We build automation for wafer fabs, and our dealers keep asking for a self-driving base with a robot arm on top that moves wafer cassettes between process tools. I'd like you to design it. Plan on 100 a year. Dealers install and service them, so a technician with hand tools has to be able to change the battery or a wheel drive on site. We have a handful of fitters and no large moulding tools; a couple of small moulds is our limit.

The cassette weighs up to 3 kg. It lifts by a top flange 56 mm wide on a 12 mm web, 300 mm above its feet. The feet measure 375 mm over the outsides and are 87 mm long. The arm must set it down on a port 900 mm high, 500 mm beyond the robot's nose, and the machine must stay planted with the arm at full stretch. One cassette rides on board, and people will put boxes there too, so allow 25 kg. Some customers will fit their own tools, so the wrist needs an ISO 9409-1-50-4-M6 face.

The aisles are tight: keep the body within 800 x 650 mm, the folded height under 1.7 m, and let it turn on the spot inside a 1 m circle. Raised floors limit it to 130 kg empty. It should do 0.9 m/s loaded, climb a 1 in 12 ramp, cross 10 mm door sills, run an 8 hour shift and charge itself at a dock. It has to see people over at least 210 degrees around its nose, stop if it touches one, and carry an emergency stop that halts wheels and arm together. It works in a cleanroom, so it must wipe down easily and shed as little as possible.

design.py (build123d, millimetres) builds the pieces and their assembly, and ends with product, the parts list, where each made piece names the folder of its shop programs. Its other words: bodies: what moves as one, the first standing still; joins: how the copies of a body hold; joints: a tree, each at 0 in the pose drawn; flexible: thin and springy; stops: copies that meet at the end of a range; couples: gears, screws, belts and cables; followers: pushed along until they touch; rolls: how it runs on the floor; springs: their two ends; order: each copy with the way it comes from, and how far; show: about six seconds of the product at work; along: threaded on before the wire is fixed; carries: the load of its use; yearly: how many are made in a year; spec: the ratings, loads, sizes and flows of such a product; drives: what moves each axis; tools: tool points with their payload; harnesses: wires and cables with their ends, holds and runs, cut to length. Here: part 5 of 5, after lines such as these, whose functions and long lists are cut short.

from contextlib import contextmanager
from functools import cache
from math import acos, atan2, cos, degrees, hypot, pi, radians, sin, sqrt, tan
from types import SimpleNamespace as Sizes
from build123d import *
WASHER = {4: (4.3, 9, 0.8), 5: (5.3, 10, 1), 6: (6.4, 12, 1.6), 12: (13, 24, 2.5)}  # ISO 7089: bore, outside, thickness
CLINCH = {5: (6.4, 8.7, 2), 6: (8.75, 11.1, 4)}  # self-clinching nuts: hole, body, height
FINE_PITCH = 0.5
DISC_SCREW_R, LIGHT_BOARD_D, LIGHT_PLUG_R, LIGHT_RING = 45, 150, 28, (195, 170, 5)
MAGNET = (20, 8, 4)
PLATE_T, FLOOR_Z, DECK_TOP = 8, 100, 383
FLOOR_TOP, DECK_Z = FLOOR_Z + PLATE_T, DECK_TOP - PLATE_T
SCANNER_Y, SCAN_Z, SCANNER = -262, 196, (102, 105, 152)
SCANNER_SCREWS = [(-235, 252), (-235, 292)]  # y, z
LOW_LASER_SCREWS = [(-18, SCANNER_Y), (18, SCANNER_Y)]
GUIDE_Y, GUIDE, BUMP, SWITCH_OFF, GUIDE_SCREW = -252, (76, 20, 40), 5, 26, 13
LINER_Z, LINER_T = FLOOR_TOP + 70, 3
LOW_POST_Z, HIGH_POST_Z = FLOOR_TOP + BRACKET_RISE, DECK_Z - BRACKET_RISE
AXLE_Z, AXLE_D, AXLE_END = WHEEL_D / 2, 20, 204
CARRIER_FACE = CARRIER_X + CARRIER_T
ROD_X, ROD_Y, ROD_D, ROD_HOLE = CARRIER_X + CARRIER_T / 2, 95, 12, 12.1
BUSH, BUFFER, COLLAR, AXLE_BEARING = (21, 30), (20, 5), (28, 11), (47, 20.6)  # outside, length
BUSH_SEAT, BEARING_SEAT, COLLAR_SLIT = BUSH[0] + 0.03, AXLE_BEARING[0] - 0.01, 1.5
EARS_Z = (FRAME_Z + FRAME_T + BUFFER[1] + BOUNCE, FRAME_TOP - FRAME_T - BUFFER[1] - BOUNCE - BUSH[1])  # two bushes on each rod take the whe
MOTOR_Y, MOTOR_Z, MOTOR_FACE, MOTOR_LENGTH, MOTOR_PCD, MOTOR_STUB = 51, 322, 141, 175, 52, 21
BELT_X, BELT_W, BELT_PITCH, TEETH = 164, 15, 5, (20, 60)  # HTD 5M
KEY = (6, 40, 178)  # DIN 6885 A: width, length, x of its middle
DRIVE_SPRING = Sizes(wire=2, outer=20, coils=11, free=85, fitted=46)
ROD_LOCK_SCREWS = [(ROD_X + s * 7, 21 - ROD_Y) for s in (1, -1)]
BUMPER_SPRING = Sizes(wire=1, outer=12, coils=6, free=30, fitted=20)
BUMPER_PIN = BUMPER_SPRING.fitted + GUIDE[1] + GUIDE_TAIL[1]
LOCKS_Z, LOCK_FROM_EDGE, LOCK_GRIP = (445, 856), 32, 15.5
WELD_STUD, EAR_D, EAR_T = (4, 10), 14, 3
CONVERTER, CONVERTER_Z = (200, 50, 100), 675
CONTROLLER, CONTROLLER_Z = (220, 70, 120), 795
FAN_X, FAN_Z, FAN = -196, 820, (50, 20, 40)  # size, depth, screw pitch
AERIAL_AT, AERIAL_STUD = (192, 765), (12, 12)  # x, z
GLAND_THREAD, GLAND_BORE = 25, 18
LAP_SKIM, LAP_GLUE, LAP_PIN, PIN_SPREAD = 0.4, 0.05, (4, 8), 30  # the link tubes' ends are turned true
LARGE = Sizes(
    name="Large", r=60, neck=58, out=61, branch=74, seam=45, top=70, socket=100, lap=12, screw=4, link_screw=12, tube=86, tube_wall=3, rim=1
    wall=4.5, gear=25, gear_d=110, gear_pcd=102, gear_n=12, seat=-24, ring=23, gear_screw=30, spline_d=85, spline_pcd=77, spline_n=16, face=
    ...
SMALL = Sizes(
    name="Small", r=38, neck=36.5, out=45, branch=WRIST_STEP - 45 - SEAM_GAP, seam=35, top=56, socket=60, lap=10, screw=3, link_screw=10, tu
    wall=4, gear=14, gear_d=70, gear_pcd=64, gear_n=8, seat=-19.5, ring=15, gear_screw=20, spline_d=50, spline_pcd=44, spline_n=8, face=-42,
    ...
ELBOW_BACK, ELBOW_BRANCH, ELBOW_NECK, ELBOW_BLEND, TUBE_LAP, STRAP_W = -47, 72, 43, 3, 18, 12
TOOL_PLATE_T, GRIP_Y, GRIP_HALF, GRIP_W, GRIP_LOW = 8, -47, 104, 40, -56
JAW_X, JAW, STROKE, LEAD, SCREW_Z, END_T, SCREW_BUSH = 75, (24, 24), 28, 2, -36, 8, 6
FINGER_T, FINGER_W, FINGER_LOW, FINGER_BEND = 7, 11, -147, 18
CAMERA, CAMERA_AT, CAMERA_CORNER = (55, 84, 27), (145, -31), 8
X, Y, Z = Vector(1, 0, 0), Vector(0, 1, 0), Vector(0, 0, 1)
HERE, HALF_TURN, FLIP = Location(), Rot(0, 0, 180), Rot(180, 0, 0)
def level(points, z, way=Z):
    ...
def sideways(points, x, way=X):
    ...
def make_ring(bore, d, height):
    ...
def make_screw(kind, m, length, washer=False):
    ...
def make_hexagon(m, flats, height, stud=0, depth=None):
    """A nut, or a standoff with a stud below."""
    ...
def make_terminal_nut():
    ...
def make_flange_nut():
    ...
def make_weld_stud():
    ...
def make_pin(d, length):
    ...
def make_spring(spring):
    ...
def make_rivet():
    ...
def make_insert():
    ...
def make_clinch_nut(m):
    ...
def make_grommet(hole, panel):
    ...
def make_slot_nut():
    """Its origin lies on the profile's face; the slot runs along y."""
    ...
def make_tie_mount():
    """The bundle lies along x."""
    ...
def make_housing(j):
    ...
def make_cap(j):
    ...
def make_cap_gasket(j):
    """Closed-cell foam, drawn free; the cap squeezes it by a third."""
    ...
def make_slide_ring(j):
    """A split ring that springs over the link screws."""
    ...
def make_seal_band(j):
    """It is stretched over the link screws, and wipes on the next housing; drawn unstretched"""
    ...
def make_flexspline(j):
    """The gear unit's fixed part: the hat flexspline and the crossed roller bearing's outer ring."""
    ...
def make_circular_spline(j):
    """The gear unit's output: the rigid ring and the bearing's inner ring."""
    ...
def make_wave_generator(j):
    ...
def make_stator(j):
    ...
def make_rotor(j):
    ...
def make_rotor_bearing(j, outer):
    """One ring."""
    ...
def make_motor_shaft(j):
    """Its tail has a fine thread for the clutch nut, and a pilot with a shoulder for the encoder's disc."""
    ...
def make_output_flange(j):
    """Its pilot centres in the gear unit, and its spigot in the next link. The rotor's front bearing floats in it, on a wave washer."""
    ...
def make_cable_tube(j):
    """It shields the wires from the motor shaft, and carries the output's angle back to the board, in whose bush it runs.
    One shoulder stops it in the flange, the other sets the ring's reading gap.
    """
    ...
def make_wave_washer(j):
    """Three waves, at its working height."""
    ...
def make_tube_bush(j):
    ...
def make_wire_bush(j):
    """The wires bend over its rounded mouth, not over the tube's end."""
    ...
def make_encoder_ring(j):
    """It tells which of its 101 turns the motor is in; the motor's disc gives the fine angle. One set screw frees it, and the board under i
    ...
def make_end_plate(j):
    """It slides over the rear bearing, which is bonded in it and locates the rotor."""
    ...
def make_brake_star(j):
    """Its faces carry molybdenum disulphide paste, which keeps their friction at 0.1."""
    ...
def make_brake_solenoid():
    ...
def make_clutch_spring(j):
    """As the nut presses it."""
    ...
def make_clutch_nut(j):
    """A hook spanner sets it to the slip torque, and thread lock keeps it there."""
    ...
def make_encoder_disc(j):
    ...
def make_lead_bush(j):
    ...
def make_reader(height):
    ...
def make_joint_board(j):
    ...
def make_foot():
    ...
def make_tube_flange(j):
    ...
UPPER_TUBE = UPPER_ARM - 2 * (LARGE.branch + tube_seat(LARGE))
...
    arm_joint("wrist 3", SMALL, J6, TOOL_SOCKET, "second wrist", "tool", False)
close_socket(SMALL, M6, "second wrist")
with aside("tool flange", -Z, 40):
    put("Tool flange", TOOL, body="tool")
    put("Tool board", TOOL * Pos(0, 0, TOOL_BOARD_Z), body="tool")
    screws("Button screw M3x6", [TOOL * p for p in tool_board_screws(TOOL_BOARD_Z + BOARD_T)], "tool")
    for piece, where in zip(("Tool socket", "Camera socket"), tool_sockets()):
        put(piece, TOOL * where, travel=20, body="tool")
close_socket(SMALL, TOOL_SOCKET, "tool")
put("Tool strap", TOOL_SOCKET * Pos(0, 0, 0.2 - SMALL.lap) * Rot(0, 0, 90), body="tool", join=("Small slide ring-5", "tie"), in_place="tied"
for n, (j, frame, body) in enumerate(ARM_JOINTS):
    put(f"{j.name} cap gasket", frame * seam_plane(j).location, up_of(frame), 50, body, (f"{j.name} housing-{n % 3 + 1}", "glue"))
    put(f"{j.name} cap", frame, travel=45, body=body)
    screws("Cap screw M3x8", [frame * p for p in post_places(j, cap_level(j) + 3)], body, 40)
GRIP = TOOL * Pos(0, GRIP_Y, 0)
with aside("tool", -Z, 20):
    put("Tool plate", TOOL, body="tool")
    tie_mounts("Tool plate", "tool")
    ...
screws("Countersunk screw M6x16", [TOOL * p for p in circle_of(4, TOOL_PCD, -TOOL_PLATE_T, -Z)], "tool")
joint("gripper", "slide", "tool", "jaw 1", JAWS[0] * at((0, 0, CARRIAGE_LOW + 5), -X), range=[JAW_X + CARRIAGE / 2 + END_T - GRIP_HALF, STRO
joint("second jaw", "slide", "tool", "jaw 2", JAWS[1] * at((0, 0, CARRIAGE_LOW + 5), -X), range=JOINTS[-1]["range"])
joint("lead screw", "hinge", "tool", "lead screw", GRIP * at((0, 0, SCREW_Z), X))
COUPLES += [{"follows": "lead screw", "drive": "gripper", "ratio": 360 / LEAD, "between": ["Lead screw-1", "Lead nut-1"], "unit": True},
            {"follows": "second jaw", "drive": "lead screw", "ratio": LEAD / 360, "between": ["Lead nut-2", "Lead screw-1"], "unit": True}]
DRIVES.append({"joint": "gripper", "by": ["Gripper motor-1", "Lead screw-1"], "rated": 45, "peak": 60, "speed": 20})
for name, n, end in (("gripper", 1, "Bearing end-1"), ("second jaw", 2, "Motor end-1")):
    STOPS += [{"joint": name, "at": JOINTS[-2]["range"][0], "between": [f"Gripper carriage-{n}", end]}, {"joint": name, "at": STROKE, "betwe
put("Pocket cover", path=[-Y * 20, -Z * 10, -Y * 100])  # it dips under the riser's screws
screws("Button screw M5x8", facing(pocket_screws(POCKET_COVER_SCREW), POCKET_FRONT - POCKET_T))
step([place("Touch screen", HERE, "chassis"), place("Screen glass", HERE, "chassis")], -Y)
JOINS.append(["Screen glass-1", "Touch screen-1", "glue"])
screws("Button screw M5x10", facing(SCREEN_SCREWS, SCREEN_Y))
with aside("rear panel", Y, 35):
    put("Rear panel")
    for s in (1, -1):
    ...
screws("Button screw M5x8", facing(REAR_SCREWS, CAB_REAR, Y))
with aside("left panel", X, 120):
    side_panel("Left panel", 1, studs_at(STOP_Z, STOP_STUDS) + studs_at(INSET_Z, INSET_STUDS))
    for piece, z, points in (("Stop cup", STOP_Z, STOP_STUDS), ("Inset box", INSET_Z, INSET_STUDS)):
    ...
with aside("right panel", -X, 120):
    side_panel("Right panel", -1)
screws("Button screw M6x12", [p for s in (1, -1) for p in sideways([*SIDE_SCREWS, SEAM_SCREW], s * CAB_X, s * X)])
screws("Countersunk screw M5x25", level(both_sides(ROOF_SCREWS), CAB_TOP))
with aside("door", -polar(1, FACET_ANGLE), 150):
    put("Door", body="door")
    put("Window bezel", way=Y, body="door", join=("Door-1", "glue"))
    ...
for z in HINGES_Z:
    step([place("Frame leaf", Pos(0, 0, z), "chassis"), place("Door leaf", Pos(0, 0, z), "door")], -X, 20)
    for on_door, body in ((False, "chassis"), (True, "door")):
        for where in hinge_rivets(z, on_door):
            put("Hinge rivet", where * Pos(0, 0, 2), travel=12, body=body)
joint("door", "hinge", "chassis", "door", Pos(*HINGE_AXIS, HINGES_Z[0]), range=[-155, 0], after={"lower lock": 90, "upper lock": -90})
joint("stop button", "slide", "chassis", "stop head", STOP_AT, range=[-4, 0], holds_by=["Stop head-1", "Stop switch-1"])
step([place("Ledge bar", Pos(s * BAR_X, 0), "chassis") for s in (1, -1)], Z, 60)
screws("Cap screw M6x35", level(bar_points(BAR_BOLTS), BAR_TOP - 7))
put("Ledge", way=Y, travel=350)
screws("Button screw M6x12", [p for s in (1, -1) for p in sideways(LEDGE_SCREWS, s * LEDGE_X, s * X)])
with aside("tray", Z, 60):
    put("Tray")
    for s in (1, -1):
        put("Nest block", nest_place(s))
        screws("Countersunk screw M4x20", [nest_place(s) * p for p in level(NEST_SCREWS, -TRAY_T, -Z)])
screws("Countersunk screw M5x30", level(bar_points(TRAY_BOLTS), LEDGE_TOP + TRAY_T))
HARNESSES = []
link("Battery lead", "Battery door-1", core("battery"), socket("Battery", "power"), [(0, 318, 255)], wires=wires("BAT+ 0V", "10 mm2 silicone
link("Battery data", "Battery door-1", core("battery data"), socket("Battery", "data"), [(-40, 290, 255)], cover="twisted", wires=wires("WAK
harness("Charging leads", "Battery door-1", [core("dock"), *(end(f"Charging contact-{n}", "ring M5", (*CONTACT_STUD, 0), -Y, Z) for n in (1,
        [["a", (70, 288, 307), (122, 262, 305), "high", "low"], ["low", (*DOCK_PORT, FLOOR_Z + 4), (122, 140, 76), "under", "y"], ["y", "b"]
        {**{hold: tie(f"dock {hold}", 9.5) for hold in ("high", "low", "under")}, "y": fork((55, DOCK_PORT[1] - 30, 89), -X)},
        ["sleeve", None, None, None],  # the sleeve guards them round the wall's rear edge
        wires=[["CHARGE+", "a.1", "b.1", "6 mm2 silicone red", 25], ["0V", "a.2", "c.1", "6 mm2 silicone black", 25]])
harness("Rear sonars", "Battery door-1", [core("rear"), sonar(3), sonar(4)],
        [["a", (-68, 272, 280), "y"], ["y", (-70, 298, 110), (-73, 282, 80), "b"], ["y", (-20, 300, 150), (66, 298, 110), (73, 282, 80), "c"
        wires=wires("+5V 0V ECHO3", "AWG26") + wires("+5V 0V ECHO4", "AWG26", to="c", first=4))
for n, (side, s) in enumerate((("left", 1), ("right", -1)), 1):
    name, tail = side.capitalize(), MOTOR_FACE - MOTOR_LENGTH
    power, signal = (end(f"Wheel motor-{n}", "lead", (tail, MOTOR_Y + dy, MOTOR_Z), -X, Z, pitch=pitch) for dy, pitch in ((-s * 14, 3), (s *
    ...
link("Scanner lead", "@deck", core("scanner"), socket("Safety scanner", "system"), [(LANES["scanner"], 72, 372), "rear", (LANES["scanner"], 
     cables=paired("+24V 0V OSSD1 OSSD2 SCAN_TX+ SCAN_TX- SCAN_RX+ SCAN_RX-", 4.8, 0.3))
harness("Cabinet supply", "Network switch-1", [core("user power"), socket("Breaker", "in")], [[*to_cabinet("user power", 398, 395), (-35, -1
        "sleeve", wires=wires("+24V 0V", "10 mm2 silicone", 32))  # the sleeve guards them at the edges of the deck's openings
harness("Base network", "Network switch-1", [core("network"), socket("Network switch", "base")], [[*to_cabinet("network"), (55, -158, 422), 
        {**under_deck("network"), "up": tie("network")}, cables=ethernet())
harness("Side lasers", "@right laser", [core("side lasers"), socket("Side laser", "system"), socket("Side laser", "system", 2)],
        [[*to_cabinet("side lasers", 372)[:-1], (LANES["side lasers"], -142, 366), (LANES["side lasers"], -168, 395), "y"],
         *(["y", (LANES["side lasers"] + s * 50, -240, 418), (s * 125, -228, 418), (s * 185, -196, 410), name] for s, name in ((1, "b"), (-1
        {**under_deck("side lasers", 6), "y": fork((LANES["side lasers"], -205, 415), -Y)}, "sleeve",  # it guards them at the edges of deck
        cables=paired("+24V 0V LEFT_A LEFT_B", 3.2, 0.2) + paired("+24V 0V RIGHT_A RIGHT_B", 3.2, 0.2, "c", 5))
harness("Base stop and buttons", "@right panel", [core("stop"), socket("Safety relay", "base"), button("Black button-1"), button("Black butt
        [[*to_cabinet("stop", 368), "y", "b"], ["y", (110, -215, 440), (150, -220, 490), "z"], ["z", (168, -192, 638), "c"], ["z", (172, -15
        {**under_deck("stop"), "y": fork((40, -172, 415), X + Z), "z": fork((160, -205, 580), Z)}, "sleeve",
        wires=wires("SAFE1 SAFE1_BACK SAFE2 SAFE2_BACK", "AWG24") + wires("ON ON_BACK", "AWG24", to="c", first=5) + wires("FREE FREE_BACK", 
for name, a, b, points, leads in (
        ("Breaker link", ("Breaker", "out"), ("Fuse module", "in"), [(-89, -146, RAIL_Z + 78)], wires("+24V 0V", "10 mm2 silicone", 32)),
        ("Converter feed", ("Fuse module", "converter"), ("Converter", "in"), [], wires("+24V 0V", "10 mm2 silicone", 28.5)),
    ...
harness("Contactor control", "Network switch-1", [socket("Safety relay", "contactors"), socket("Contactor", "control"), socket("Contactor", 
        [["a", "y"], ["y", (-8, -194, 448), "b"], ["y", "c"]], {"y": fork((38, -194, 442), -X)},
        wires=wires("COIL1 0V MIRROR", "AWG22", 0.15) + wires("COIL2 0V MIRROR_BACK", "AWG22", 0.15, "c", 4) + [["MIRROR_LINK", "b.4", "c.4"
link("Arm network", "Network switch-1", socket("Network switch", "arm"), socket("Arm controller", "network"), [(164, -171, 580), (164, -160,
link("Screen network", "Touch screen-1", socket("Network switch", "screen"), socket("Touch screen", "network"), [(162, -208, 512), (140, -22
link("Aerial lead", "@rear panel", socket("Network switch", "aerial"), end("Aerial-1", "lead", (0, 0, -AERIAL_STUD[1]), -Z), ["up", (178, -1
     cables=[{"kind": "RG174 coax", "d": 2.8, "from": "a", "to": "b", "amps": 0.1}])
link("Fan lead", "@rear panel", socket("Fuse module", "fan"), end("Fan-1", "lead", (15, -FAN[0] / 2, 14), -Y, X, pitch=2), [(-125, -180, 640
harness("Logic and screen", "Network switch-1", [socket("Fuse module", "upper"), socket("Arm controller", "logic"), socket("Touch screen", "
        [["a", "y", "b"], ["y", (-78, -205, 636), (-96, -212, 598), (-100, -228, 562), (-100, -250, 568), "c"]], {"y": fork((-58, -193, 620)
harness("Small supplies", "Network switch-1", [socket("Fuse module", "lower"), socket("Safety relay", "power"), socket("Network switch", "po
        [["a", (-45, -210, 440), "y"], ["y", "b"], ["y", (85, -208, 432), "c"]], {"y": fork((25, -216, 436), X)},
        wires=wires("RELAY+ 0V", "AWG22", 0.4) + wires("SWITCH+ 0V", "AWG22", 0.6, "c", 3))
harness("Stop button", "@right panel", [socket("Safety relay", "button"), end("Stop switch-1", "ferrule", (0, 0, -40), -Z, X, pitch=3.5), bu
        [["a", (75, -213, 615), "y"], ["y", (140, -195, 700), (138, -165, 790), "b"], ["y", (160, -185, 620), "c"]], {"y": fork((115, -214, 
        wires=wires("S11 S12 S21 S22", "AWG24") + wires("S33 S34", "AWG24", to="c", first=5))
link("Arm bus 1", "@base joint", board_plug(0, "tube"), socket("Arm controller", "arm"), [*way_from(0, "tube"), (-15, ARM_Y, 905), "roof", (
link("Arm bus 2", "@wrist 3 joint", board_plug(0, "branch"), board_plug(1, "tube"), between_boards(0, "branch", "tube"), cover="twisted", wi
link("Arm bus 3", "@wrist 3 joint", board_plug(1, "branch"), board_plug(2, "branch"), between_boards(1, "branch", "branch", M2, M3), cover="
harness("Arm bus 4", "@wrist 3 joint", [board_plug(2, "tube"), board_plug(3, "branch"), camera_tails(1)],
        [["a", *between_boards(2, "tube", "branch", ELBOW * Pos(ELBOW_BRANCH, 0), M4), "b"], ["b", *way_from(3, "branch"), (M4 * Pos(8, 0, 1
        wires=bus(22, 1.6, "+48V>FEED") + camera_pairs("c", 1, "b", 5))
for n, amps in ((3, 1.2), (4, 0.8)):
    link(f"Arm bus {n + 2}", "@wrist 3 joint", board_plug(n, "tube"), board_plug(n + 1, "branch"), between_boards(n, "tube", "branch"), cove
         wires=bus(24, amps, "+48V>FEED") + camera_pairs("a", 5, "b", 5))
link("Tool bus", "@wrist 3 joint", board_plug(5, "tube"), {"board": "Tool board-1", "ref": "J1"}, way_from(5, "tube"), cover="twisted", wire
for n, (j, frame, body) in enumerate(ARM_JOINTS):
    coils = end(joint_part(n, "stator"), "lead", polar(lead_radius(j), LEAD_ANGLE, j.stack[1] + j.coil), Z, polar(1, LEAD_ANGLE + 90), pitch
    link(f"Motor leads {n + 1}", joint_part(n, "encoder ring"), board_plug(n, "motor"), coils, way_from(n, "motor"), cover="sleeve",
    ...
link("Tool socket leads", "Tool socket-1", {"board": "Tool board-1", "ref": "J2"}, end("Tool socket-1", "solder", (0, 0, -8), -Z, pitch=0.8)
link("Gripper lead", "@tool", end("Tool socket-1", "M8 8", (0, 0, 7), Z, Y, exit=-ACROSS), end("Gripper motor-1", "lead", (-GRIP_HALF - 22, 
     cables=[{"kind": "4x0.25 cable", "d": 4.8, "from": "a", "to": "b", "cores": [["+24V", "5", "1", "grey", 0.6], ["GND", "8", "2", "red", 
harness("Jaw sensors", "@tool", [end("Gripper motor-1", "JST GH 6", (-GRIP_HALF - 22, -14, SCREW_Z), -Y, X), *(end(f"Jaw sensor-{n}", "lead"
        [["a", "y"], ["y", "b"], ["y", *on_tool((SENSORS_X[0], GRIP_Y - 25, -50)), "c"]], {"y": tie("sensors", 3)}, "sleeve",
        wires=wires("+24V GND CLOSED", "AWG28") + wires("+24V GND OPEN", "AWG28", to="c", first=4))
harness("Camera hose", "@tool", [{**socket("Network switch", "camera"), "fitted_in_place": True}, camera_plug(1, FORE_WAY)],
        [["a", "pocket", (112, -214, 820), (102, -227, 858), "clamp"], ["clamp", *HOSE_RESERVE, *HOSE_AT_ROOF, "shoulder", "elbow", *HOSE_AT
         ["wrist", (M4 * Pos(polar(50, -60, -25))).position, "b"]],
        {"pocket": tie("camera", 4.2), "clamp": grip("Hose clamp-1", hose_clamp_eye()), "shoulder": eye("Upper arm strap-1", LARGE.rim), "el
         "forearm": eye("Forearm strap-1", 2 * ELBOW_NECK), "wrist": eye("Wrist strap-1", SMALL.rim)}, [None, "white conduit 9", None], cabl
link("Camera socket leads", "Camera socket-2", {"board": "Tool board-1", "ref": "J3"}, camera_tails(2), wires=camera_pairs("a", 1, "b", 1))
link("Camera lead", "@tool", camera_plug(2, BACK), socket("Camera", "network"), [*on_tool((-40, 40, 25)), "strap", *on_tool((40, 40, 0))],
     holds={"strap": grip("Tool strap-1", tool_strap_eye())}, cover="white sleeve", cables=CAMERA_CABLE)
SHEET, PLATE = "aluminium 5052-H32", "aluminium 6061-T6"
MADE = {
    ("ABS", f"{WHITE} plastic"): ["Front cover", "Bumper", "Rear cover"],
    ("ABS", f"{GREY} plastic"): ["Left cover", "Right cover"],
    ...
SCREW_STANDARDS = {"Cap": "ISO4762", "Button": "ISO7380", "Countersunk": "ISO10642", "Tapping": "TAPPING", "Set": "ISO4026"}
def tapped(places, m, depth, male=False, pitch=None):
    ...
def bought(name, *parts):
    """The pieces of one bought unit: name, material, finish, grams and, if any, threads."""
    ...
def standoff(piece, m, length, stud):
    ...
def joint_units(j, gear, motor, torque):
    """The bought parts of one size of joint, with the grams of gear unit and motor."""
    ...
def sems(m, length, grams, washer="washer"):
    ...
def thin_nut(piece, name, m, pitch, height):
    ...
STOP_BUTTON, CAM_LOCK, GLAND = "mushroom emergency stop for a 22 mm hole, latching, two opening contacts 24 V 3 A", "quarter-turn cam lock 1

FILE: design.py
JAW_SENSOR, AERIAL = "inductive sensor M5 with an angled head and lead, 24 V 10 mA", "Wi-Fi dome aerial, 2.4 and 5 GHz, with M12 stud and SMA lead"
BOUGHT = {
    **joint_units(LARGE, (720, 570, 150), (270, 112), 1.25), **joint_units(SMALL, (255, 155, 35), (90, 32), 0.25),
    **bought("brake solenoid 11 x 12 with sprung pin, 12 V 1.5 W, stroke 3.5", ("Brake solenoid", "steel", "zinc steel", 8, tapped([HERE], 3, 4.5, True)), ("Brake pin", "steel", "bright steel", 1)),
    **bought("reflective optical encoder reader chip, 3.3 V", ("Motor encoder reader", "epoxy", "black plastic", 0.1)),
    **bought("magnetic absolute encoder reader chip, 3.3 V", ("Output encoder reader", "epoxy", "black plastic", 0.1)),
    **bought("M8 panel socket, 8 pins", ("Tool socket", "brass", "nickel", 6, tapped([HERE], 8, 8, True, FINE_PITCH))),
    **bought("M8 panel socket, 4 pins, with leads", ("Camera socket", "brass", "nickel", 6, tapped([HERE], 8, 8, True, FINE_PITCH))),
    **{name: entry for piece in ("Upper arm", "Forearm", "Wrist") for name, entry in bought(f"{piece.lower()} strap clip with buckle and hose eye", (f"{piece} strap", "PA6", "white plastic", 14)).items()},
    **bought("hook-and-loop cable strap", ("Tool strap", "fabric", "white fabric", 3)),
    "Foot dowel": {"bought": "ISO2338 8x18"}, "Tool dowel": {"bought": "ISO2338 6x12"}, "Lap pin": {"bought": "ISO2338 {}x{}".format(*LAP_PIN)},
    **bought("profile rail and long carriages, miniature 9", ("Gripper rail", "steel", "bright steel", 70), ("Gripper carriage", "steel", "bright steel", 26, tapped(level(CARRIAGE_SCREWS, CARRIAGE_LOW, -Z), 3, 4.5))),
    **bought("NEMA 11 stepper motor 24 V 0.6 A, 0.095 N m, with driver and left and right hand lead screw 6 x 2", ("Gripper motor", "steel", "black paint", 140, tapped(sideways(STEPPER_SCREWS, -GRIP_HALF), 2.5, 5)),
           ("Lead screw", "stainless steel", "bright steel", 45), ("Lead nut", "bronze", "brass", 6)),
    **bought(JAW_SENSOR, ("Jaw sensor", "PBT", "#b9cdee plastic", 5, tapped([HERE], 5, 9, True, FINE_PITCH))), **thin_nut("Sensor nut", JAW_SENSOR, 5, FINE_PITCH, 2.5),
    **bought("sintered bronze bush 6 x 8 x 6", ("Screw bush", "bronze", "brass", 0.9)),
    **bought("vision camera with ring light, power over Ethernet, 6 W", ("Camera", "aluminium", "black paint", 230, tapped(level([(x - CAMERA_AT[0], y - CAMERA_AT[1]) for x, y in CAMERA_SCREWS], 0), 3, 9)),
           ("Camera front", "aluminium", "#d9c31e paint", 50), ("Camera lens", "aluminium", "black plastic", 30)),
    **bought("swivelling plate castor with a 75 mm polyurethane wheel, 75 kg", ("Castor plate", "steel", "zinc steel", 150), ("Castor fork", "steel", "zinc steel", 160), ("Castor wheel", "polyurethane", "#1f5a45 plastic", 100)),
    **bought("brushless servo motor 24 V 200 W, 0.64 N m, with brake, Hall sensors, encoder and planetary gearbox 10 to 1",
           ("Wheel motor", "aluminium", "black paint", 2300, tapped(motor_screws(MOTOR_FACE), 4, 11)), ("Wheel motor shaft", "steel", "bright steel", 90, tapped([on_motor(CARRIER_FACE + MOTOR_STUB)], 5, 12.5))),
    **bought("timing pulley HTD 5M, 20 teeth, bore 14, keyway", ("Motor pulley", "steel", "blackened steel", 85)),
    **bought("timing pulley HTD 5M, 60 teeth, bore 20, keyway", ("Wheel pulley", "aluminium", "aluminium", 310)),
    **bought("timing belt HTD 660-5M-15", ("Drive belt", "rubber", "black rubber", 38)),
    **bought("drive wheel 200 x 50, foam-filled, bore 20, keyway", ("Wheel", "aluminium", "aluminium", 620), ("Tyre", "rubber", "black rubber", 650)),
    **bought("linear ball bush LM12UU, 12 x 21 x 30", ("Ball bush", "steel", "bright steel", 42)),
    **bought("clamping shaft collar 12 x 28 x 11, slit, for an M4 screw",
           ("Spring collar", "steel", "blackened steel", 38, tapped([COLLAR_SCREW * Pos(0, 0, -COLLAR_SCREW.position.X - COLLAR_SLIT / 2)], 4, 11))),
    **bought("rod lock for a 12 mm shaft, spring-applied, released by 24 V 0.3 A or by an M5 screw in the end of its coil, holding 500 N both ways",
           ("Rod lock", "steel", "blackened steel", 350, tapped(level(ROD_LOCK_SCREWS, EARS_Z[1]), 5, 12))),
    **bought("polyurethane buffer ring 12.2 x 20 x 5", ("Buffer", "polyurethane", "#b8862a plastic", 1.2)),
    **bought("parallel key DIN 6885 A 6 x 6 x 40", ("Axle key", "steel", "steel", 11)),
    **bought("large washer 8.4 x 30 x 2", ("Axle washer", "steel", "zinc steel", 10)),
    **bought("large washer 5.3 x 20 x 1.5", ("Pulley washer", "steel", "zinc steel", 3.4)),
    **bought("double-row angular contact ball bearing 3204, 20 x 47 x 20.6", ("Axle bearing outer ring", "bearing steel", "bright steel", 115), ("Axle bearing inner ring", "bearing steel", "bright steel", 45)),
    **bought("nut M5 with a captive conical spring washer", ("Terminal nut", "steel", "zinc steel", 1.7, tapped([Pos(0, 0, 5)], 5, 5))),
    "Drive stud": {"bought": "STUD M6x16"}, "Drive nut": {"bought": "ISO4032 M6"}, "Bumper insert": {"bought": "INSERT M6x10"},
    **{f"Clinch nut M{m}": {"bought": f"CLINCH M{m}"} for m in CLINCH}, "Washer M12": {"bought": "ISO7089 M12"}, "Hinge rivet": {"bought": "RIVET 3x4"},
    **sems(4, 8, 1.4), **sems(4, 16, 2.1), **sems(5, 40, 6.5, "conical spring washer"), **sems(6, 30, 8),
    **{name: entry for host, (places, hole, panel) in PORTS.items()
       for name, entry in bought(f"rubber grommet for a {hole} mm hole, {hole} x {hole - 4}, {panel} mm panel", (f"{host} grommet", "rubber", "black rubber", 3)).items()},
    **bought("shoulder screw ISO 7379 8 x 80, M6", ("Bumper pin", "steel", "blackened steel", 39, tapped([Pos(0, 0, -BUMPER_PIN)], 6, 10, True))),
    **bought("plunger limit switch M10, 24 V 1 A, with 5 mm overtravel", ("Bumper switch", "brass", "nickel", 18, tapped([HERE], 10, GUIDE[1], True)), ("Switch plunger", "steel", "bright steel", 1)),
    **standoff("Liner standoff", 5, 70, 7),
    **bought("self-adhesive cable tie mount 12.5 x 12.5", ("Tie mount", "PA6", "white plastic", 0.3)),
    **bought("neodymium ring magnet 20 x 8 x 4", ("Cover magnet", "neodymium", "nickel", 8)),
    **bought("sonar sender and receiver pair, 5 V", ("Sonar pair", "ABS", "black plastic", 35)),
    **bought("lithium iron phosphate battery 25.6 V 72 Ah with protection board, thermistor and fuse", ("Battery", "ABS", "dark grey plastic", 19000)),
    **bought("vehicle controller 24 V 30 W: computer, gyroscope, two-channel safety inputs, two 15 A servo amplifiers with safe torque off, fused outputs to 40 A", ("Base controller", "aluminium", "dark grey paint", 1700)),
    **bought("safety laser scanner, 24 V 6 W", ("Safety scanner", "PC", "black plastic", 1200, tapped([p for s in (1, -1) for p in sideways(SCANNER_SCREWS, s * SCANNER[0] / 2, s * X)], 5, 9))),
    **bought("small laser scanner, 24 V 3 W", ("Low laser", "PC", "black plastic", 130, tapped(level(LOW_LASER_SCREWS, FLOOR_Z), 4, 9))),
    **bought("side laser scanner, 24 V 3 W", ("Side laser", "aluminium", "#1d3a66 paint", 210, tapped(level([(-20, 0), (20, 0)], -LASER_BACK, -Z), 4, 8)), ("Side laser hood", "PC", "black plastic", 40)),
    **bought("T-slot nut for 30 x 30 profile, M5", ("Slot nut", "steel", "zinc steel", 7, tapped([Pos(0, 0, -0.6)], 5, 5.4))),
    **bought("touch panel 10 inch, 24 V 12 W", ("Touch screen", "aluminium", "black paint", 1300), ("Screen glass", "glass", "#566066 plastic", 60)),
    **bought("DC converter 24 V to 48 V, 600 W", ("Converter", "aluminium", "aluminium", 1300)),
    **bought("arm controller 48 V: computer, safety board, braking absorber and 5 A electronic bus fuse", ("Arm controller", "steel", "light grey paint", 2800)),
    **bought("mounting rail EN 60715 35 x 7.5, cut to length", ("Equipment rail", "steel", "zinc steel", 90)),
    **bought("circuit breaker, two poles, 40 A DC, with rail clip", ("Breaker", "PA6", "light grey plastic", 250)),
    **bought("fused distribution module 24 V, 40 A through and five 2 A fuses, with rail clip", ("Fuse module", "PA6", "green plastic", 180)),
    **bought("safety contactor 48 V 25 A, coil 24 V, with mirror contact and rail clip", ("Contactor", "PA6", "dark grey plastic", 240)),
    **bought("two-channel safety relay 24 V, with feedback loop, four instant and two delayed contacts, and rail clip", ("Safety relay", "PA6", "yellow plastic", 350)),
    **bought("Ethernet switch with wireless client and power over Ethernet, 24 V, with rail clip", ("Network switch", "steel", "dark grey paint", 300)),
    **bought(AERIAL, ("Aerial", "ABS", "black plastic", 45, tapped([HERE], *AERIAL_STUD, True, 1))), **thin_nut("Aerial nut", AERIAL, AERIAL_STUD[0], 1, 3),
    **bought("fan 50 x 50 x 20, 24 V 2 W", ("Fan", "PBT", "black plastic", 35, tapped([Pos(x - FAN_X, z - FAN_Z) * FLIP for x, z in FAN_SCREWS], 4, 10))),
    **bought(STOP_BUTTON, ("Stop switch", "PA6", "#d0b020 plastic", 45, tapped([HERE], 22, 14, True, 1)), ("Stop head", "PA6", "#c01810 plastic", 12)), **thin_nut("Stop nut", STOP_BUTTON, 22, 1, 5),
    **{name: entry for piece, finish in (("Black button", "black plastic"), ("Blue button", "#23306e plastic"))
       for name, entry in bought("piezo push button 16 mm, 24 V 0.2 A", (piece, "aluminium", finish, 12, tapped([HERE], 16, 24, True, 1))).items()},
    **thin_nut("Button nut", "panel nut M16 x 1", 16, 1, 3),
    **bought(CAM_LOCK, ("Lock body", "zinc", "chrome", 25, tapped([HERE], 19, LOCK_GRIP - 0.1, True, 1)), ("Lock plug", "zinc", "blackened steel", 12, tapped([Pos(0, 0, -LOCK_GRIP - 3) * FLIP], 5, 9)),
           ("Lock tongue", "steel", "zinc steel", 16)), **thin_nut("Lock nut", CAM_LOCK, 19, 1, 3),
    **bought("butt hinge 50 x 46 x 2", ("Frame leaf", "stainless steel", "stainless steel", 20), ("Door leaf", "stainless steel", "stainless steel", 18)),
    **bought(GLAND, ("Hose gland", "PA6", "white plastic", 9, tapped([Pos(0, 0, -10)], GLAND_THREAD, 15, True, 1.5))), **thin_nut("Gland nut", GLAND, GLAND_THREAD, 1.5, 4),
    **bought("nylon P-clip 13 for an M5 screw", ("Hose clamp", "PA6", "white plastic", 1.6)),
    **bought("weld stud ISO 13918 PT M4 x 10, aluminium", ("Weld stud", SHEET, "aluminium", 0.35, tapped([Pos(0, 0, WELD_STUD[1])], WELD_STUD[0], WELD_STUD[1] - 1.5, True))),
    **bought("flange nut M4", ("Flange nut", "steel", "zinc steel", 1.3, tapped([Pos(0, 0, 4.5)], WELD_STUD[0], 4.5))),
}


def copies(piece, shape):
    return [where * shape for where in PLACES[piece]]


if __name__ == "__main__":
    assembly = Compound(children=[
        *copies("Chassis floor", make_floor()),  # Chassis floor
        *copies("Tie mount", make_tie_mount()),  # Tie mount
        *copies("Left wall", make_wall(1)),  # Left wall
        *copies("Right wall", make_wall(-1)),  # Right wall
        *copies("Bulkhead", make_bulkhead()),  # Bulkhead
        *copies("Clinch nut M5", make_clinch_nut(5)),  # Clinch nut M5
        *copies("Floor grommet", make_grommet(*PORTS["Floor"][1:])),  # Floor grommet
        *copies("Wall grommet", make_grommet(*PORTS["Wall"][1:])),  # Wall grommet
        *copies("Bulkhead grommet", make_grommet(*PORTS["Bulkhead"][1:])),  # Bulkhead grommet
        *copies("Castor plate", make_castor_plate()),  # Castor plate
        *copies("Castor fork", make_castor_fork()),  # Castor fork
        *copies("Castor wheel", make_castor_wheel()),  # Castor wheel
        *copies("Low laser", make_low_laser()),  # Low laser
        *copies("Laser guard", make_laser_guard()),  # Laser guard
        *copies("Dock block", make_dock_block()),  # Dock block
        *copies("Charging contact", make_charging_contact()),  # Charging contact
        *copies("Terminal nut", make_terminal_nut()),  # Terminal nut
        *copies("Shelf", make_shelf()),  # Shelf
        *copies("Base controller", make_base_controller()),  # Base controller
        *copies("Drive frame", make_drive_frame()),  # Drive frame
        *copies("Drive stud", make_pin(6, 16)),  # Drive stud
        *copies("Wheel carrier", make_carrier()),  # Wheel carrier
        *copies("Axle bearing outer ring", make_ring(28.1, *AXLE_BEARING)),  # Axle bearing outer ring
        *copies("Axle bearing inner ring", make_ring(AXLE_D, 28, AXLE_BEARING[1])),  # Axle bearing inner ring
        *copies("Sems screw M4x8", make_screw("ISO7380", 4, 8, washer=True)),  # Sems screw M4x8
        *copies("Axle", make_axle()),  # Axle
        *copies("Axle key", make_key()),  # Axle key
        *copies("Wheel motor", make_wheel_motor()),  # Wheel motor
        *copies("Wheel motor shaft", make_wheel_motor_shaft()),  # Wheel motor shaft
        *copies("Sems screw M4x16", make_screw("ISO7380", 4, 16, washer=True)),  # Sems screw M4x16
        *copies("Motor pulley", make_pulley(TEETH[0], 14, 5)),  # Motor pulley
        *copies("Pulley washer", make_ring(5.3, 20, 1.5)),  # Pulley washer
        *copies("Wheel pulley", make_pulley(TEETH[1], AXLE_D, KEY[0])),  # Wheel pulley
        *copies("Drive belt", make_belt()),  # Drive belt
        *copies("Belt guard", make_belt_guard()),  # Belt guard
        *copies("Wheel", make_wheel()),  # Wheel
        *copies("Tyre", make_tyre()),  # Tyre
        *copies("Axle washer", make_ring(8.4, 30, 2)),  # Axle washer
        *copies("Ball bush", make_ring(ROD_D + 0.03, *BUSH)),  # Ball bush
        *copies("Rod lock", make_rod_lock()),  # Rod lock
        *copies("Guide rod", make_guide_rod()),  # Guide rod
        *copies("Buffer", make_ring(ROD_D + 0.2, *BUFFER)),  # Buffer
        *copies("Washer M12", make_ring(*WASHER[12])),  # Washer M12
        *copies("Spring collar", make_spring_collar()),  # Spring collar
        *copies("Drive spring", make_spring(DRIVE_SPRING)),  # Drive spring
        *copies("Bumper guide", make_bumper_guide()),  # Bumper guide
        *copies("Bumper switch", make_bumper_switch()),  # Bumper switch
        *copies("Switch plunger", make_pin(4, 12)),  # Switch plunger
        *copies("Cover bracket", make_cover_bracket()),  # Cover bracket
        *copies("Liner standoff", make_hexagon(5, 8, LINER_Z - FLOOR_TOP, 7, 9)),  # Liner standoff
        *copies("Slot liner", make_slot_liner()),  # Slot liner
        *copies("Scanner yoke", make_scanner_yoke()),  # Scanner yoke
        *copies("Safety scanner", make_scanner()),  # Safety scanner
        *copies("Deck", make_deck()),  # Deck
        *copies("Drive nut", make_hexagon(6, 10, 5.2)),  # Drive nut
        *copies("Battery", make_battery()),  # Battery
        *copies("Battery door", make_battery_door()),  # Battery door
        *copies("Bumper", make_bumper()),  # Bumper
        *copies("Bumper beam", make_cover_beam(LOW_POST_Z, sprung=True)),  # Bumper beam
        *copies("Sonar pair", make_sonar_pair()),  # Sonar pair
        *copies("Bumper insert", make_insert()),  # Bumper insert
        *copies("Bumper spring", make_spring(BUMPER_SPRING)),  # Bumper spring
        *copies("Bumper pin", make_shoulder_screw()),  # Bumper pin
        *copies("Sems screw M5x40", make_screw("ISO7380", 5, 40, washer=True)),  # Sems screw M5x40
        *copies("Front cover", make_front_cover()),  # Front cover
        *copies("Upper beam", make_cover_beam(HIGH_POST_Z)),  # Upper beam
        *copies("Cover magnet", make_ring(MAGNET[1], MAGNET[0], MAGNET[2])),  # Cover magnet
        *copies("Rear cover", make_rear_cover()),  # Rear cover
        *copies("Lower beam", make_cover_beam(LOW_POST_Z)),  # Lower beam
        *copies("Left cover", make_left_cover()),  # Left cover
        *copies("Cover post", make_cover_post()),  # Cover post
        *copies("Light board", make_light_board()),  # Light board
        *copies("Light ring", make_ring(LIGHT_RING[1], LIGHT_RING[0], LIGHT_RING[2])),  # Light ring
        *copies("Light disc", make_light_disc()),  # Light disc
        *copies("Right cover", make_right_cover()),  # Right cover
        *copies("Service hatch", make_service_hatch()),  # Service hatch
        *copies("Cabinet floor", make_cabinet_floor()),  # Cabinet floor
        *copies("Cabinet post", make_post()),  # Cabinet post
        *copies("Sems screw M6x30", make_screw("ISO7380", 6, 30, washer=True)),  # Sems screw M6x30
        *copies("Slot nut", make_slot_nut()),  # Slot nut
        *copies("Laser bracket", make_laser_bracket()),  # Laser bracket
        *copies("Side laser", make_side_laser()),  # Side laser
        *copies("Side laser hood", make_laser_hood()),  # Side laser hood
        *copies("Laser cap", make_laser_cap()),  # Laser cap
        *copies("Equipment plate", make_equipment_plate()),  # Equipment plate
        *copies("Converter", make_case("Converter", CONVERTER, CONVERTER_Z)),  # Converter
        *copies("Arm controller", make_case("Arm controller", CONTROLLER, CONTROLLER_Z)),  # Arm controller
        *copies("Equipment rail", make_equipment_rail()),  # Equipment rail
        *copies("Breaker", make_rail_unit("Breaker")),  # Breaker
        *copies("Fuse module", make_rail_unit("Fuse module")),  # Fuse module
        *copies("Contactor", make_rail_unit("Contactor")),  # Contactor
        *copies("Safety relay", make_rail_unit("Safety relay")),  # Safety relay
        *copies("Network switch", make_rail_unit("Network switch")),  # Network switch
        *copies("Arm plate", make_arm_plate()),  # Arm plate
        *copies("Riser", make_riser()),  # Riser
        *copies("Hose gland", make_hose_gland()),  # Hose gland
        *copies("Gland nut", make_hexagon(GLAND_THREAD, 30, 4)),  # Gland nut
        *copies("Hose clamp", make_hose_clamp()),  # Hose clamp
        *copies("Hose pocket", make_hose_pocket()),  # Hose pocket
        *copies("Pocket cover", make_pocket_cover()),  # Pocket cover
        *copies("Foot dowel", make_pin(8, 18)),  # Foot dowel
        *copies("Foot", make_foot()),  # Foot
        *copies("Large housing", make_housing(LARGE)),  # Large housing
        *copies("Large stator", make_stator(LARGE)),  # Large stator
        *copies("Large flexspline", make_flexspline(LARGE)),  # Large flexspline
        *copies("Large circular spline", make_circular_spline(LARGE)),  # Large circular spline
        *copies("Large wave generator", make_wave_generator(LARGE)),  # Large wave generator
        *copies("Large motor shaft", make_motor_shaft(LARGE)),  # Large motor shaft
        *copies("Large rotor", make_rotor(LARGE)),  # Large rotor
        *copies("Large rotor bearing outer ring", make_rotor_bearing(LARGE, outer=True)),  # Large rotor bearing outer ring
        *copies("Large rotor bearing inner ring", make_rotor_bearing(LARGE, outer=False)),  # Large rotor bearing inner ring
        *copies("Large end plate", make_end_plate(LARGE)),  # Large end plate
        *copies("Large lead bush", make_lead_bush(LARGE)),  # Large lead bush
        *copies("Large board standoff", make_hexagon(3, 5.5, LARGE.low_post, 10, 9)),  # Large board standoff
        *copies("Large output flange", make_output_flange(LARGE)),  # Large output flange
        *copies("Large cable tube", make_cable_tube(LARGE)),  # Large cable tube
        *copies("Brake solenoid", make_brake_solenoid()),  # Brake solenoid
        *copies("Brake pin", make_pin(4, 11)),  # Brake pin
        *copies("Large brake star", make_brake_star(LARGE)),  # Large brake star
        *copies("Large clutch spring", make_clutch_spring(LARGE)),  # Large clutch spring
        *copies("Large clutch nut", make_clutch_nut(LARGE)),  # Large clutch nut
        *copies("Large encoder disc", make_encoder_disc(LARGE)),  # Large encoder disc

        *copies("Large joint board", make_joint_board(LARGE)),  # Large joint board
        *copies("Motor encoder reader", make_reader(1)),  # Motor encoder reader
        *copies("Output encoder reader", make_reader(1.8)),  # Output encoder reader
        *copies("Large cap standoff", make_hexagon(3, 5.5, LARGE.high_post, 6, 9)),  # Large cap standoff
        *copies("Large encoder ring", make_encoder_ring(LARGE)),  # Large encoder ring
        *copies("Large wave washer", make_wave_washer(LARGE)),  # Large wave washer
        *copies("Large tube bush", make_tube_bush(LARGE)),  # Large tube bush
        *copies("Large wire bush", make_wire_bush(LARGE)),  # Large wire bush
        *copies("Large slide ring", make_slide_ring(LARGE)),  # Large slide ring
        *copies("Large seal band", make_seal_band(LARGE)),  # Large seal band
        *copies("Large tube flange", make_tube_flange(LARGE)),  # Large tube flange
        *copies("Upper arm tube", make_link_tube(LARGE, UPPER_TUBE)),  # Upper arm tube
        *copies("Lap pin", make_pin(*LAP_PIN)),  # Lap pin
        *copies("Upper arm strap", make_strap(LARGE.rim)),  # Upper arm strap
        *copies("Small tube flange", make_tube_flange(SMALL)),  # Small tube flange
        *copies("Forearm tube", make_link_tube(SMALL, FORE_TUBE)),  # Forearm tube
        *copies("Wrist strap", make_strap(SMALL.rim)),  # Wrist strap
        *copies("Elbow", make_elbow()),  # Elbow
        *copies("Forearm strap", make_strap(2 * ELBOW_NECK)),  # Forearm strap
        *copies("Small housing", make_housing(SMALL)),  # Small housing
        *copies("Small stator", make_stator(SMALL)),  # Small stator
        *copies("Small flexspline", make_flexspline(SMALL)),  # Small flexspline
        *copies("Small circular spline", make_circular_spline(SMALL)),  # Small circular spline
        *copies("Small wave generator", make_wave_generator(SMALL)),  # Small wave generator
        *copies("Small motor shaft", make_motor_shaft(SMALL)),  # Small motor shaft
        *copies("Small rotor", make_rotor(SMALL)),  # Small rotor
        *copies("Small rotor bearing outer ring", make_rotor_bearing(SMALL, outer=True)),  # Small rotor bearing outer ring
        *copies("Small rotor bearing inner ring", make_rotor_bearing(SMALL, outer=False)),  # Small rotor bearing inner ring
        *copies("Small end plate", make_end_plate(SMALL)),  # Small end plate
        *copies("Small lead bush", make_lead_bush(SMALL)),  # Small lead bush
        *copies("Small board standoff", make_hexagon(3, 5.5, SMALL.low_post, 10, 9)),  # Small board standoff
        *copies("Small output flange", make_output_flange(SMALL)),  # Small output flange
        *copies("Small cable tube", make_cable_tube(SMALL)),  # Small cable tube
        *copies("Small brake star", make_brake_star(SMALL)),  # Small brake star
        *copies("Small clutch spring", make_clutch_spring(SMALL)),  # Small clutch spring
        *copies("Small clutch nut", make_clutch_nut(SMALL)),  # Small clutch nut
        *copies("Small encoder disc", make_encoder_disc(SMALL)),  # Small encoder disc
        *copies("Small joint board", make_joint_board(SMALL)),  # Small joint board
        *copies("Small cap standoff", make_hexagon(3, 5.5, SMALL.high_post, 6, 9)),  # Small cap standoff
        *copies("Small encoder ring", make_encoder_ring(SMALL)),  # Small encoder ring
        *copies("Small wave washer", make_wave_washer(SMALL)),  # Small wave washer
        *copies("Small tube bush", make_tube_bush(SMALL)),  # Small tube bush
        *copies("Small wire bush", make_wire_bush(SMALL)),  # Small wire bush
        *copies("Small slide ring", make_slide_ring(SMALL)),  # Small slide ring
        *copies("Small seal band", make_seal_band(SMALL)),  # Small seal band
        *copies("Tool flange", make_tool_flange()),  # Tool flange
        *copies("Tool board", make_tool_board()),  # Tool board
        *copies("Tool socket", make_tool_socket()),  # Tool socket
        *copies("Camera socket", make_tool_socket()),  # Camera socket
        *copies("Tool strap", make_tool_strap()),  # Tool strap
        *copies("Large cap gasket", make_cap_gasket(LARGE)),  # Large cap gasket
        *copies("Large cap", make_cap(LARGE)),  # Large cap
        *copies("Small cap gasket", make_cap_gasket(SMALL)),  # Small cap gasket
        *copies("Small cap", make_cap(SMALL)),  # Small cap
        *copies("Tool plate", make_tool_plate()),  # Tool plate
        *copies("Tool dowel", make_pin(6, 12)),  # Tool dowel
        *copies("Gripper rail", make_gripper_rail()),  # Gripper rail
        *copies("Gripper carriage", make_gripper_carriage()),  # Gripper carriage
        *copies("Jaw", make_jaw()),  # Jaw
        *copies("Lead nut", make_ring(6.05, 9, JAW[0])),  # Lead nut
        *copies("Motor end", make_gripper_end(motor=True)),  # Motor end
        *copies("Gripper motor", make_gripper_motor()),  # Gripper motor
        *copies("Lead screw", make_lead_screw()),  # Lead screw
        *copies("Bearing end", make_gripper_end(motor=False)),  # Bearing end
        *copies("Screw bush", make_ring(6.05, 8, SCREW_BUSH)),  # Screw bush
        *copies("Front shroud", make_gripper_shroud(sensors=True)),  # Front shroud
        *copies("Rear shroud", make_gripper_shroud(sensors=False)),  # Rear shroud
        *copies("Jaw sensor", make_jaw_sensor()),  # Jaw sensor
        *copies("Sensor nut", make_hexagon(5, 7, 2.5)),  # Sensor nut
        *copies("Finger", make_finger()),  # Finger
        *copies("Camera", make_camera()),  # Camera
        *copies("Camera front", make_camera_front()),  # Camera front
        *copies("Camera lens", make_camera_lens()),  # Camera lens
        *copies("Touch screen", make_touch_screen()),  # Touch screen
        *copies("Screen glass", make_screen_glass()),  # Screen glass
        *copies("Rear panel", make_rear_panel()),  # Rear panel
        *copies("Clinch nut M6", make_clinch_nut(6)),  # Clinch nut M6
        *copies("Fan", make_fan()),  # Fan
        *copies("Aerial", make_aerial()),  # Aerial
        *copies("Aerial nut", make_hexagon(AERIAL_STUD[0], 17, 3)),  # Aerial nut
        *copies("Left panel", make_side_panel(1)),  # Left panel
        *copies("Weld stud", make_weld_stud()),  # Weld stud
        *copies("Flange nut", make_flange_nut()),  # Flange nut
        *copies("Stop cup", make_stop_cup()),  # Stop cup
        *copies("Stop switch", make_stop_switch()),  # Stop switch
        *copies("Stop head", make_stop_head()),  # Stop head
        *copies("Stop nut", make_hexagon(22, 27, 5)),  # Stop nut
        *copies("Inset box", make_inset_box()),  # Inset box
        *copies("Button plate", make_button_plate()),  # Button plate
        *copies("Black button", make_push_button()),  # Black button
        *copies("Button nut", make_hexagon(16, 19, 3)),  # Button nut
        *copies("Blue button", make_push_button()),  # Blue button
        *copies("Right panel", make_side_panel(-1)),  # Right panel
        *copies("Door", make_door()),  # Door
        *copies("Window bezel", make_window_bezel()),  # Window bezel
        *copies("Lock body", make_lock_body()),  # Lock body
        *copies("Lock plug", make_lock_plug()),  # Lock plug
        *copies("Lock nut", make_hexagon(19, 22, 3)),  # Lock nut
        *copies("Lock tongue", make_lock_tongue()),  # Lock tongue
        *copies("Frame leaf", make_hinge_leaf(on_door=False)),  # Frame leaf
        *copies("Door leaf", make_hinge_leaf(on_door=True)),  # Door leaf
        *copies("Hinge rivet", make_rivet()),  # Hinge rivet
        *copies("Ledge bar", make_ledge_bar()),  # Ledge bar
        *copies("Ledge", make_ledge()),  # Ledge
        *copies("Tray", make_tray()),  # Tray
        *copies("Nest block", make_nest_block()),  # Nest block
        *copies("Button screw M3x6", make_screw("ISO7380", 3, 6)),  # Button screw M3x6
        *copies("Button screw M4x10", make_screw("ISO7380", 4, 10)),  # Button screw M4x10
        *copies("Button screw M4x6", make_screw("ISO7380", 4, 6)),  # Button screw M4x6
        *copies("Button screw M5x10", make_screw("ISO7380", 5, 10)),  # Button screw M5x10
        *copies("Button screw M5x12", make_screw("ISO7380", 5, 12)),  # Button screw M5x12
        *copies("Button screw M5x8", make_screw("ISO7380", 5, 8)),  # Button screw M5x8
        *copies("Button screw M6x10", make_screw("ISO7380", 6, 10)),  # Button screw M6x10
        *copies("Button screw M6x12", make_screw("ISO7380", 6, 12)),  # Button screw M6x12
        *copies("Cap screw M2.5x10", make_screw("ISO4762", 2.5, 10)),  # Cap screw M2.5x10
        *copies("Cap screw M2.5x12", make_screw("ISO4762", 2.5, 12)),  # Cap screw M2.5x12
        *copies("Cap screw M3x12", make_screw("ISO4762", 3, 12)),  # Cap screw M3x12
        *copies("Cap screw M3x16", make_screw("ISO4762", 3, 16)),  # Cap screw M3x16
        *copies("Cap screw M3x20", make_screw("ISO4762", 3, 20)),  # Cap screw M3x20
        *copies("Cap screw M3x30", make_screw("ISO4762", 3, 30)),  # Cap screw M3x30
        *copies("Cap screw M3x8", make_screw("ISO4762", 3, 8)),  # Cap screw M3x8
        *copies("Cap screw M4x12", make_screw("ISO4762", 4, 12)),  # Cap screw M4x12
        *copies("Cap screw M4x16", make_screw("ISO4762", 4, 16)),  # Cap screw M4x16
        *copies("Cap screw M4x30", make_screw("ISO4762", 4, 30)),  # Cap screw M4x30
        *copies("Cap screw M5x40", make_screw("ISO4762", 5, 40)),  # Cap screw M5x40
        *copies("Cap screw M6x30", make_screw("ISO4762", 6, 30)),  # Cap screw M6x30
        *copies("Cap screw M6x35", make_screw("ISO4762", 6, 35)),  # Cap screw M6x35
        *copies("Cap screw M8x16", make_screw("ISO4762", 8, 16)),  # Cap screw M8x16
        *copies("Cap screw M8x20", make_screw("ISO4762", 8, 20)),  # Cap screw M8x20
        *copies("Countersunk screw M3x10", make_screw("ISO10642", 3, 10)),  # Countersunk screw M3x10
        *copies("Countersunk screw M3x16", make_screw("ISO10642", 3, 16)),  # Countersunk screw M3x16
        *copies("Countersunk screw M4x12", make_screw("ISO10642", 4, 12)),  # Countersunk screw M4x12
        *copies("Countersunk screw M4x16", make_screw("ISO10642", 4, 16)),  # Countersunk screw M4x16
        *copies("Countersunk screw M4x20", make_screw("ISO10642", 4, 20)),  # Countersunk screw M4x20
        *copies("Countersunk screw M5x16", make_screw("ISO10642", 5, 16)),  # Countersunk screw M5x16
        *copies("Countersunk screw M5x25", make_screw("ISO10642", 5, 25)),  # Countersunk screw M5x25
        *copies("Countersunk screw M5x30", make_screw("ISO10642", 5, 30)),  # Countersunk screw M5x30
        *copies("Countersunk screw M6x16", make_screw("ISO10642", 6, 16)),  # Countersunk screw M6x16
        *copies("Countersunk screw M8x35", make_screw("ISO10642", 8, 35)),  # Countersunk screw M8x35
        *copies("Set screw M3x4", make_screw("ISO4026", 3, 4)),  # Set screw M3x4
        *copies("Tapping screw 2.9x13", make_screw("TAPPING", 2.9, 13)),  # Tapping screw 2.9x13
        *copies("Tapping screw 4.8x13", make_screw("TAPPING", 4.8, 13)),  # Tapping screw 4.8x13
    ])

product = {
    "name": "Mobile manipulator with a six-axis arm",
    "yearly": 100,
    "pieces": {**{name: {"folder": name.lower().replace(" ", "_"), "material": material, "finish": finish, **({"flexible": True} if "slide ring" in name else {})}
                  for (material, finish), names in MADE.items() for name in names},
               **{name: {"bought": f"{SCREW_STANDARDS[name.split()[0]]} {name.split()[-1]}"} for name in PLACES if name.split()[1:2] == ["screw"] and name.split()[0] in SCREW_STANDARDS},
               **BOUGHT},
    "bodies": BODIES,
    "joins": JOINS,
    "joints": JOINTS,
    "stops": STOPS,
    "couples": COUPLES,
    "followers": FOLLOWERS,
    "springs": SPRINGS,
    "drives": DRIVES,
    "rolls": {"along": [0, -1, 0], "wheels": [["left wheel", "Tyre-1"], ["right wheel", "Tyre-2"], *([f"castor roll {n}", f"Castor wheel-{n}"] for n in (1, 2, 3, 4))]},
    "tools": [{"on": "Tool plate-1", "at": (GRIP * Pos(0, 0, FINGER_LOW)).position, "payload_kg": 3.6}],
    "carries": [{"on": ["Tray-1"], "newtons": 300}],
    "harnesses": HARNESSES,
    "order": ORDER,
    "show": [
        {"move": {"roll": 500, "wrist 2": 20}, "seconds": 1.2},
        {"move": {"base": -90, "shoulder": -50, "elbow": 60, "wrist 1": 10, "wrist 2": 0, "wrist 3": 90}, "seconds": 1.4},
        {"move": {"gripper": STROKE}, "seconds": 1.3},
        {"move": {"base": 18, "shoulder": -80, "elbow": 20, "wrist 1": -60, "wrist 3": -18}, "seconds": 1.6},
        {"move": {"gripper": 0}, "seconds": 1.3},
        {"move": {"base": 0, "shoulder": 0, "elbow": 0, "wrist 1": 0, "wrist 3": 0}, "seconds": 1.1}],
    "spec": {"grams": 115000, "volts": 25.6},
}
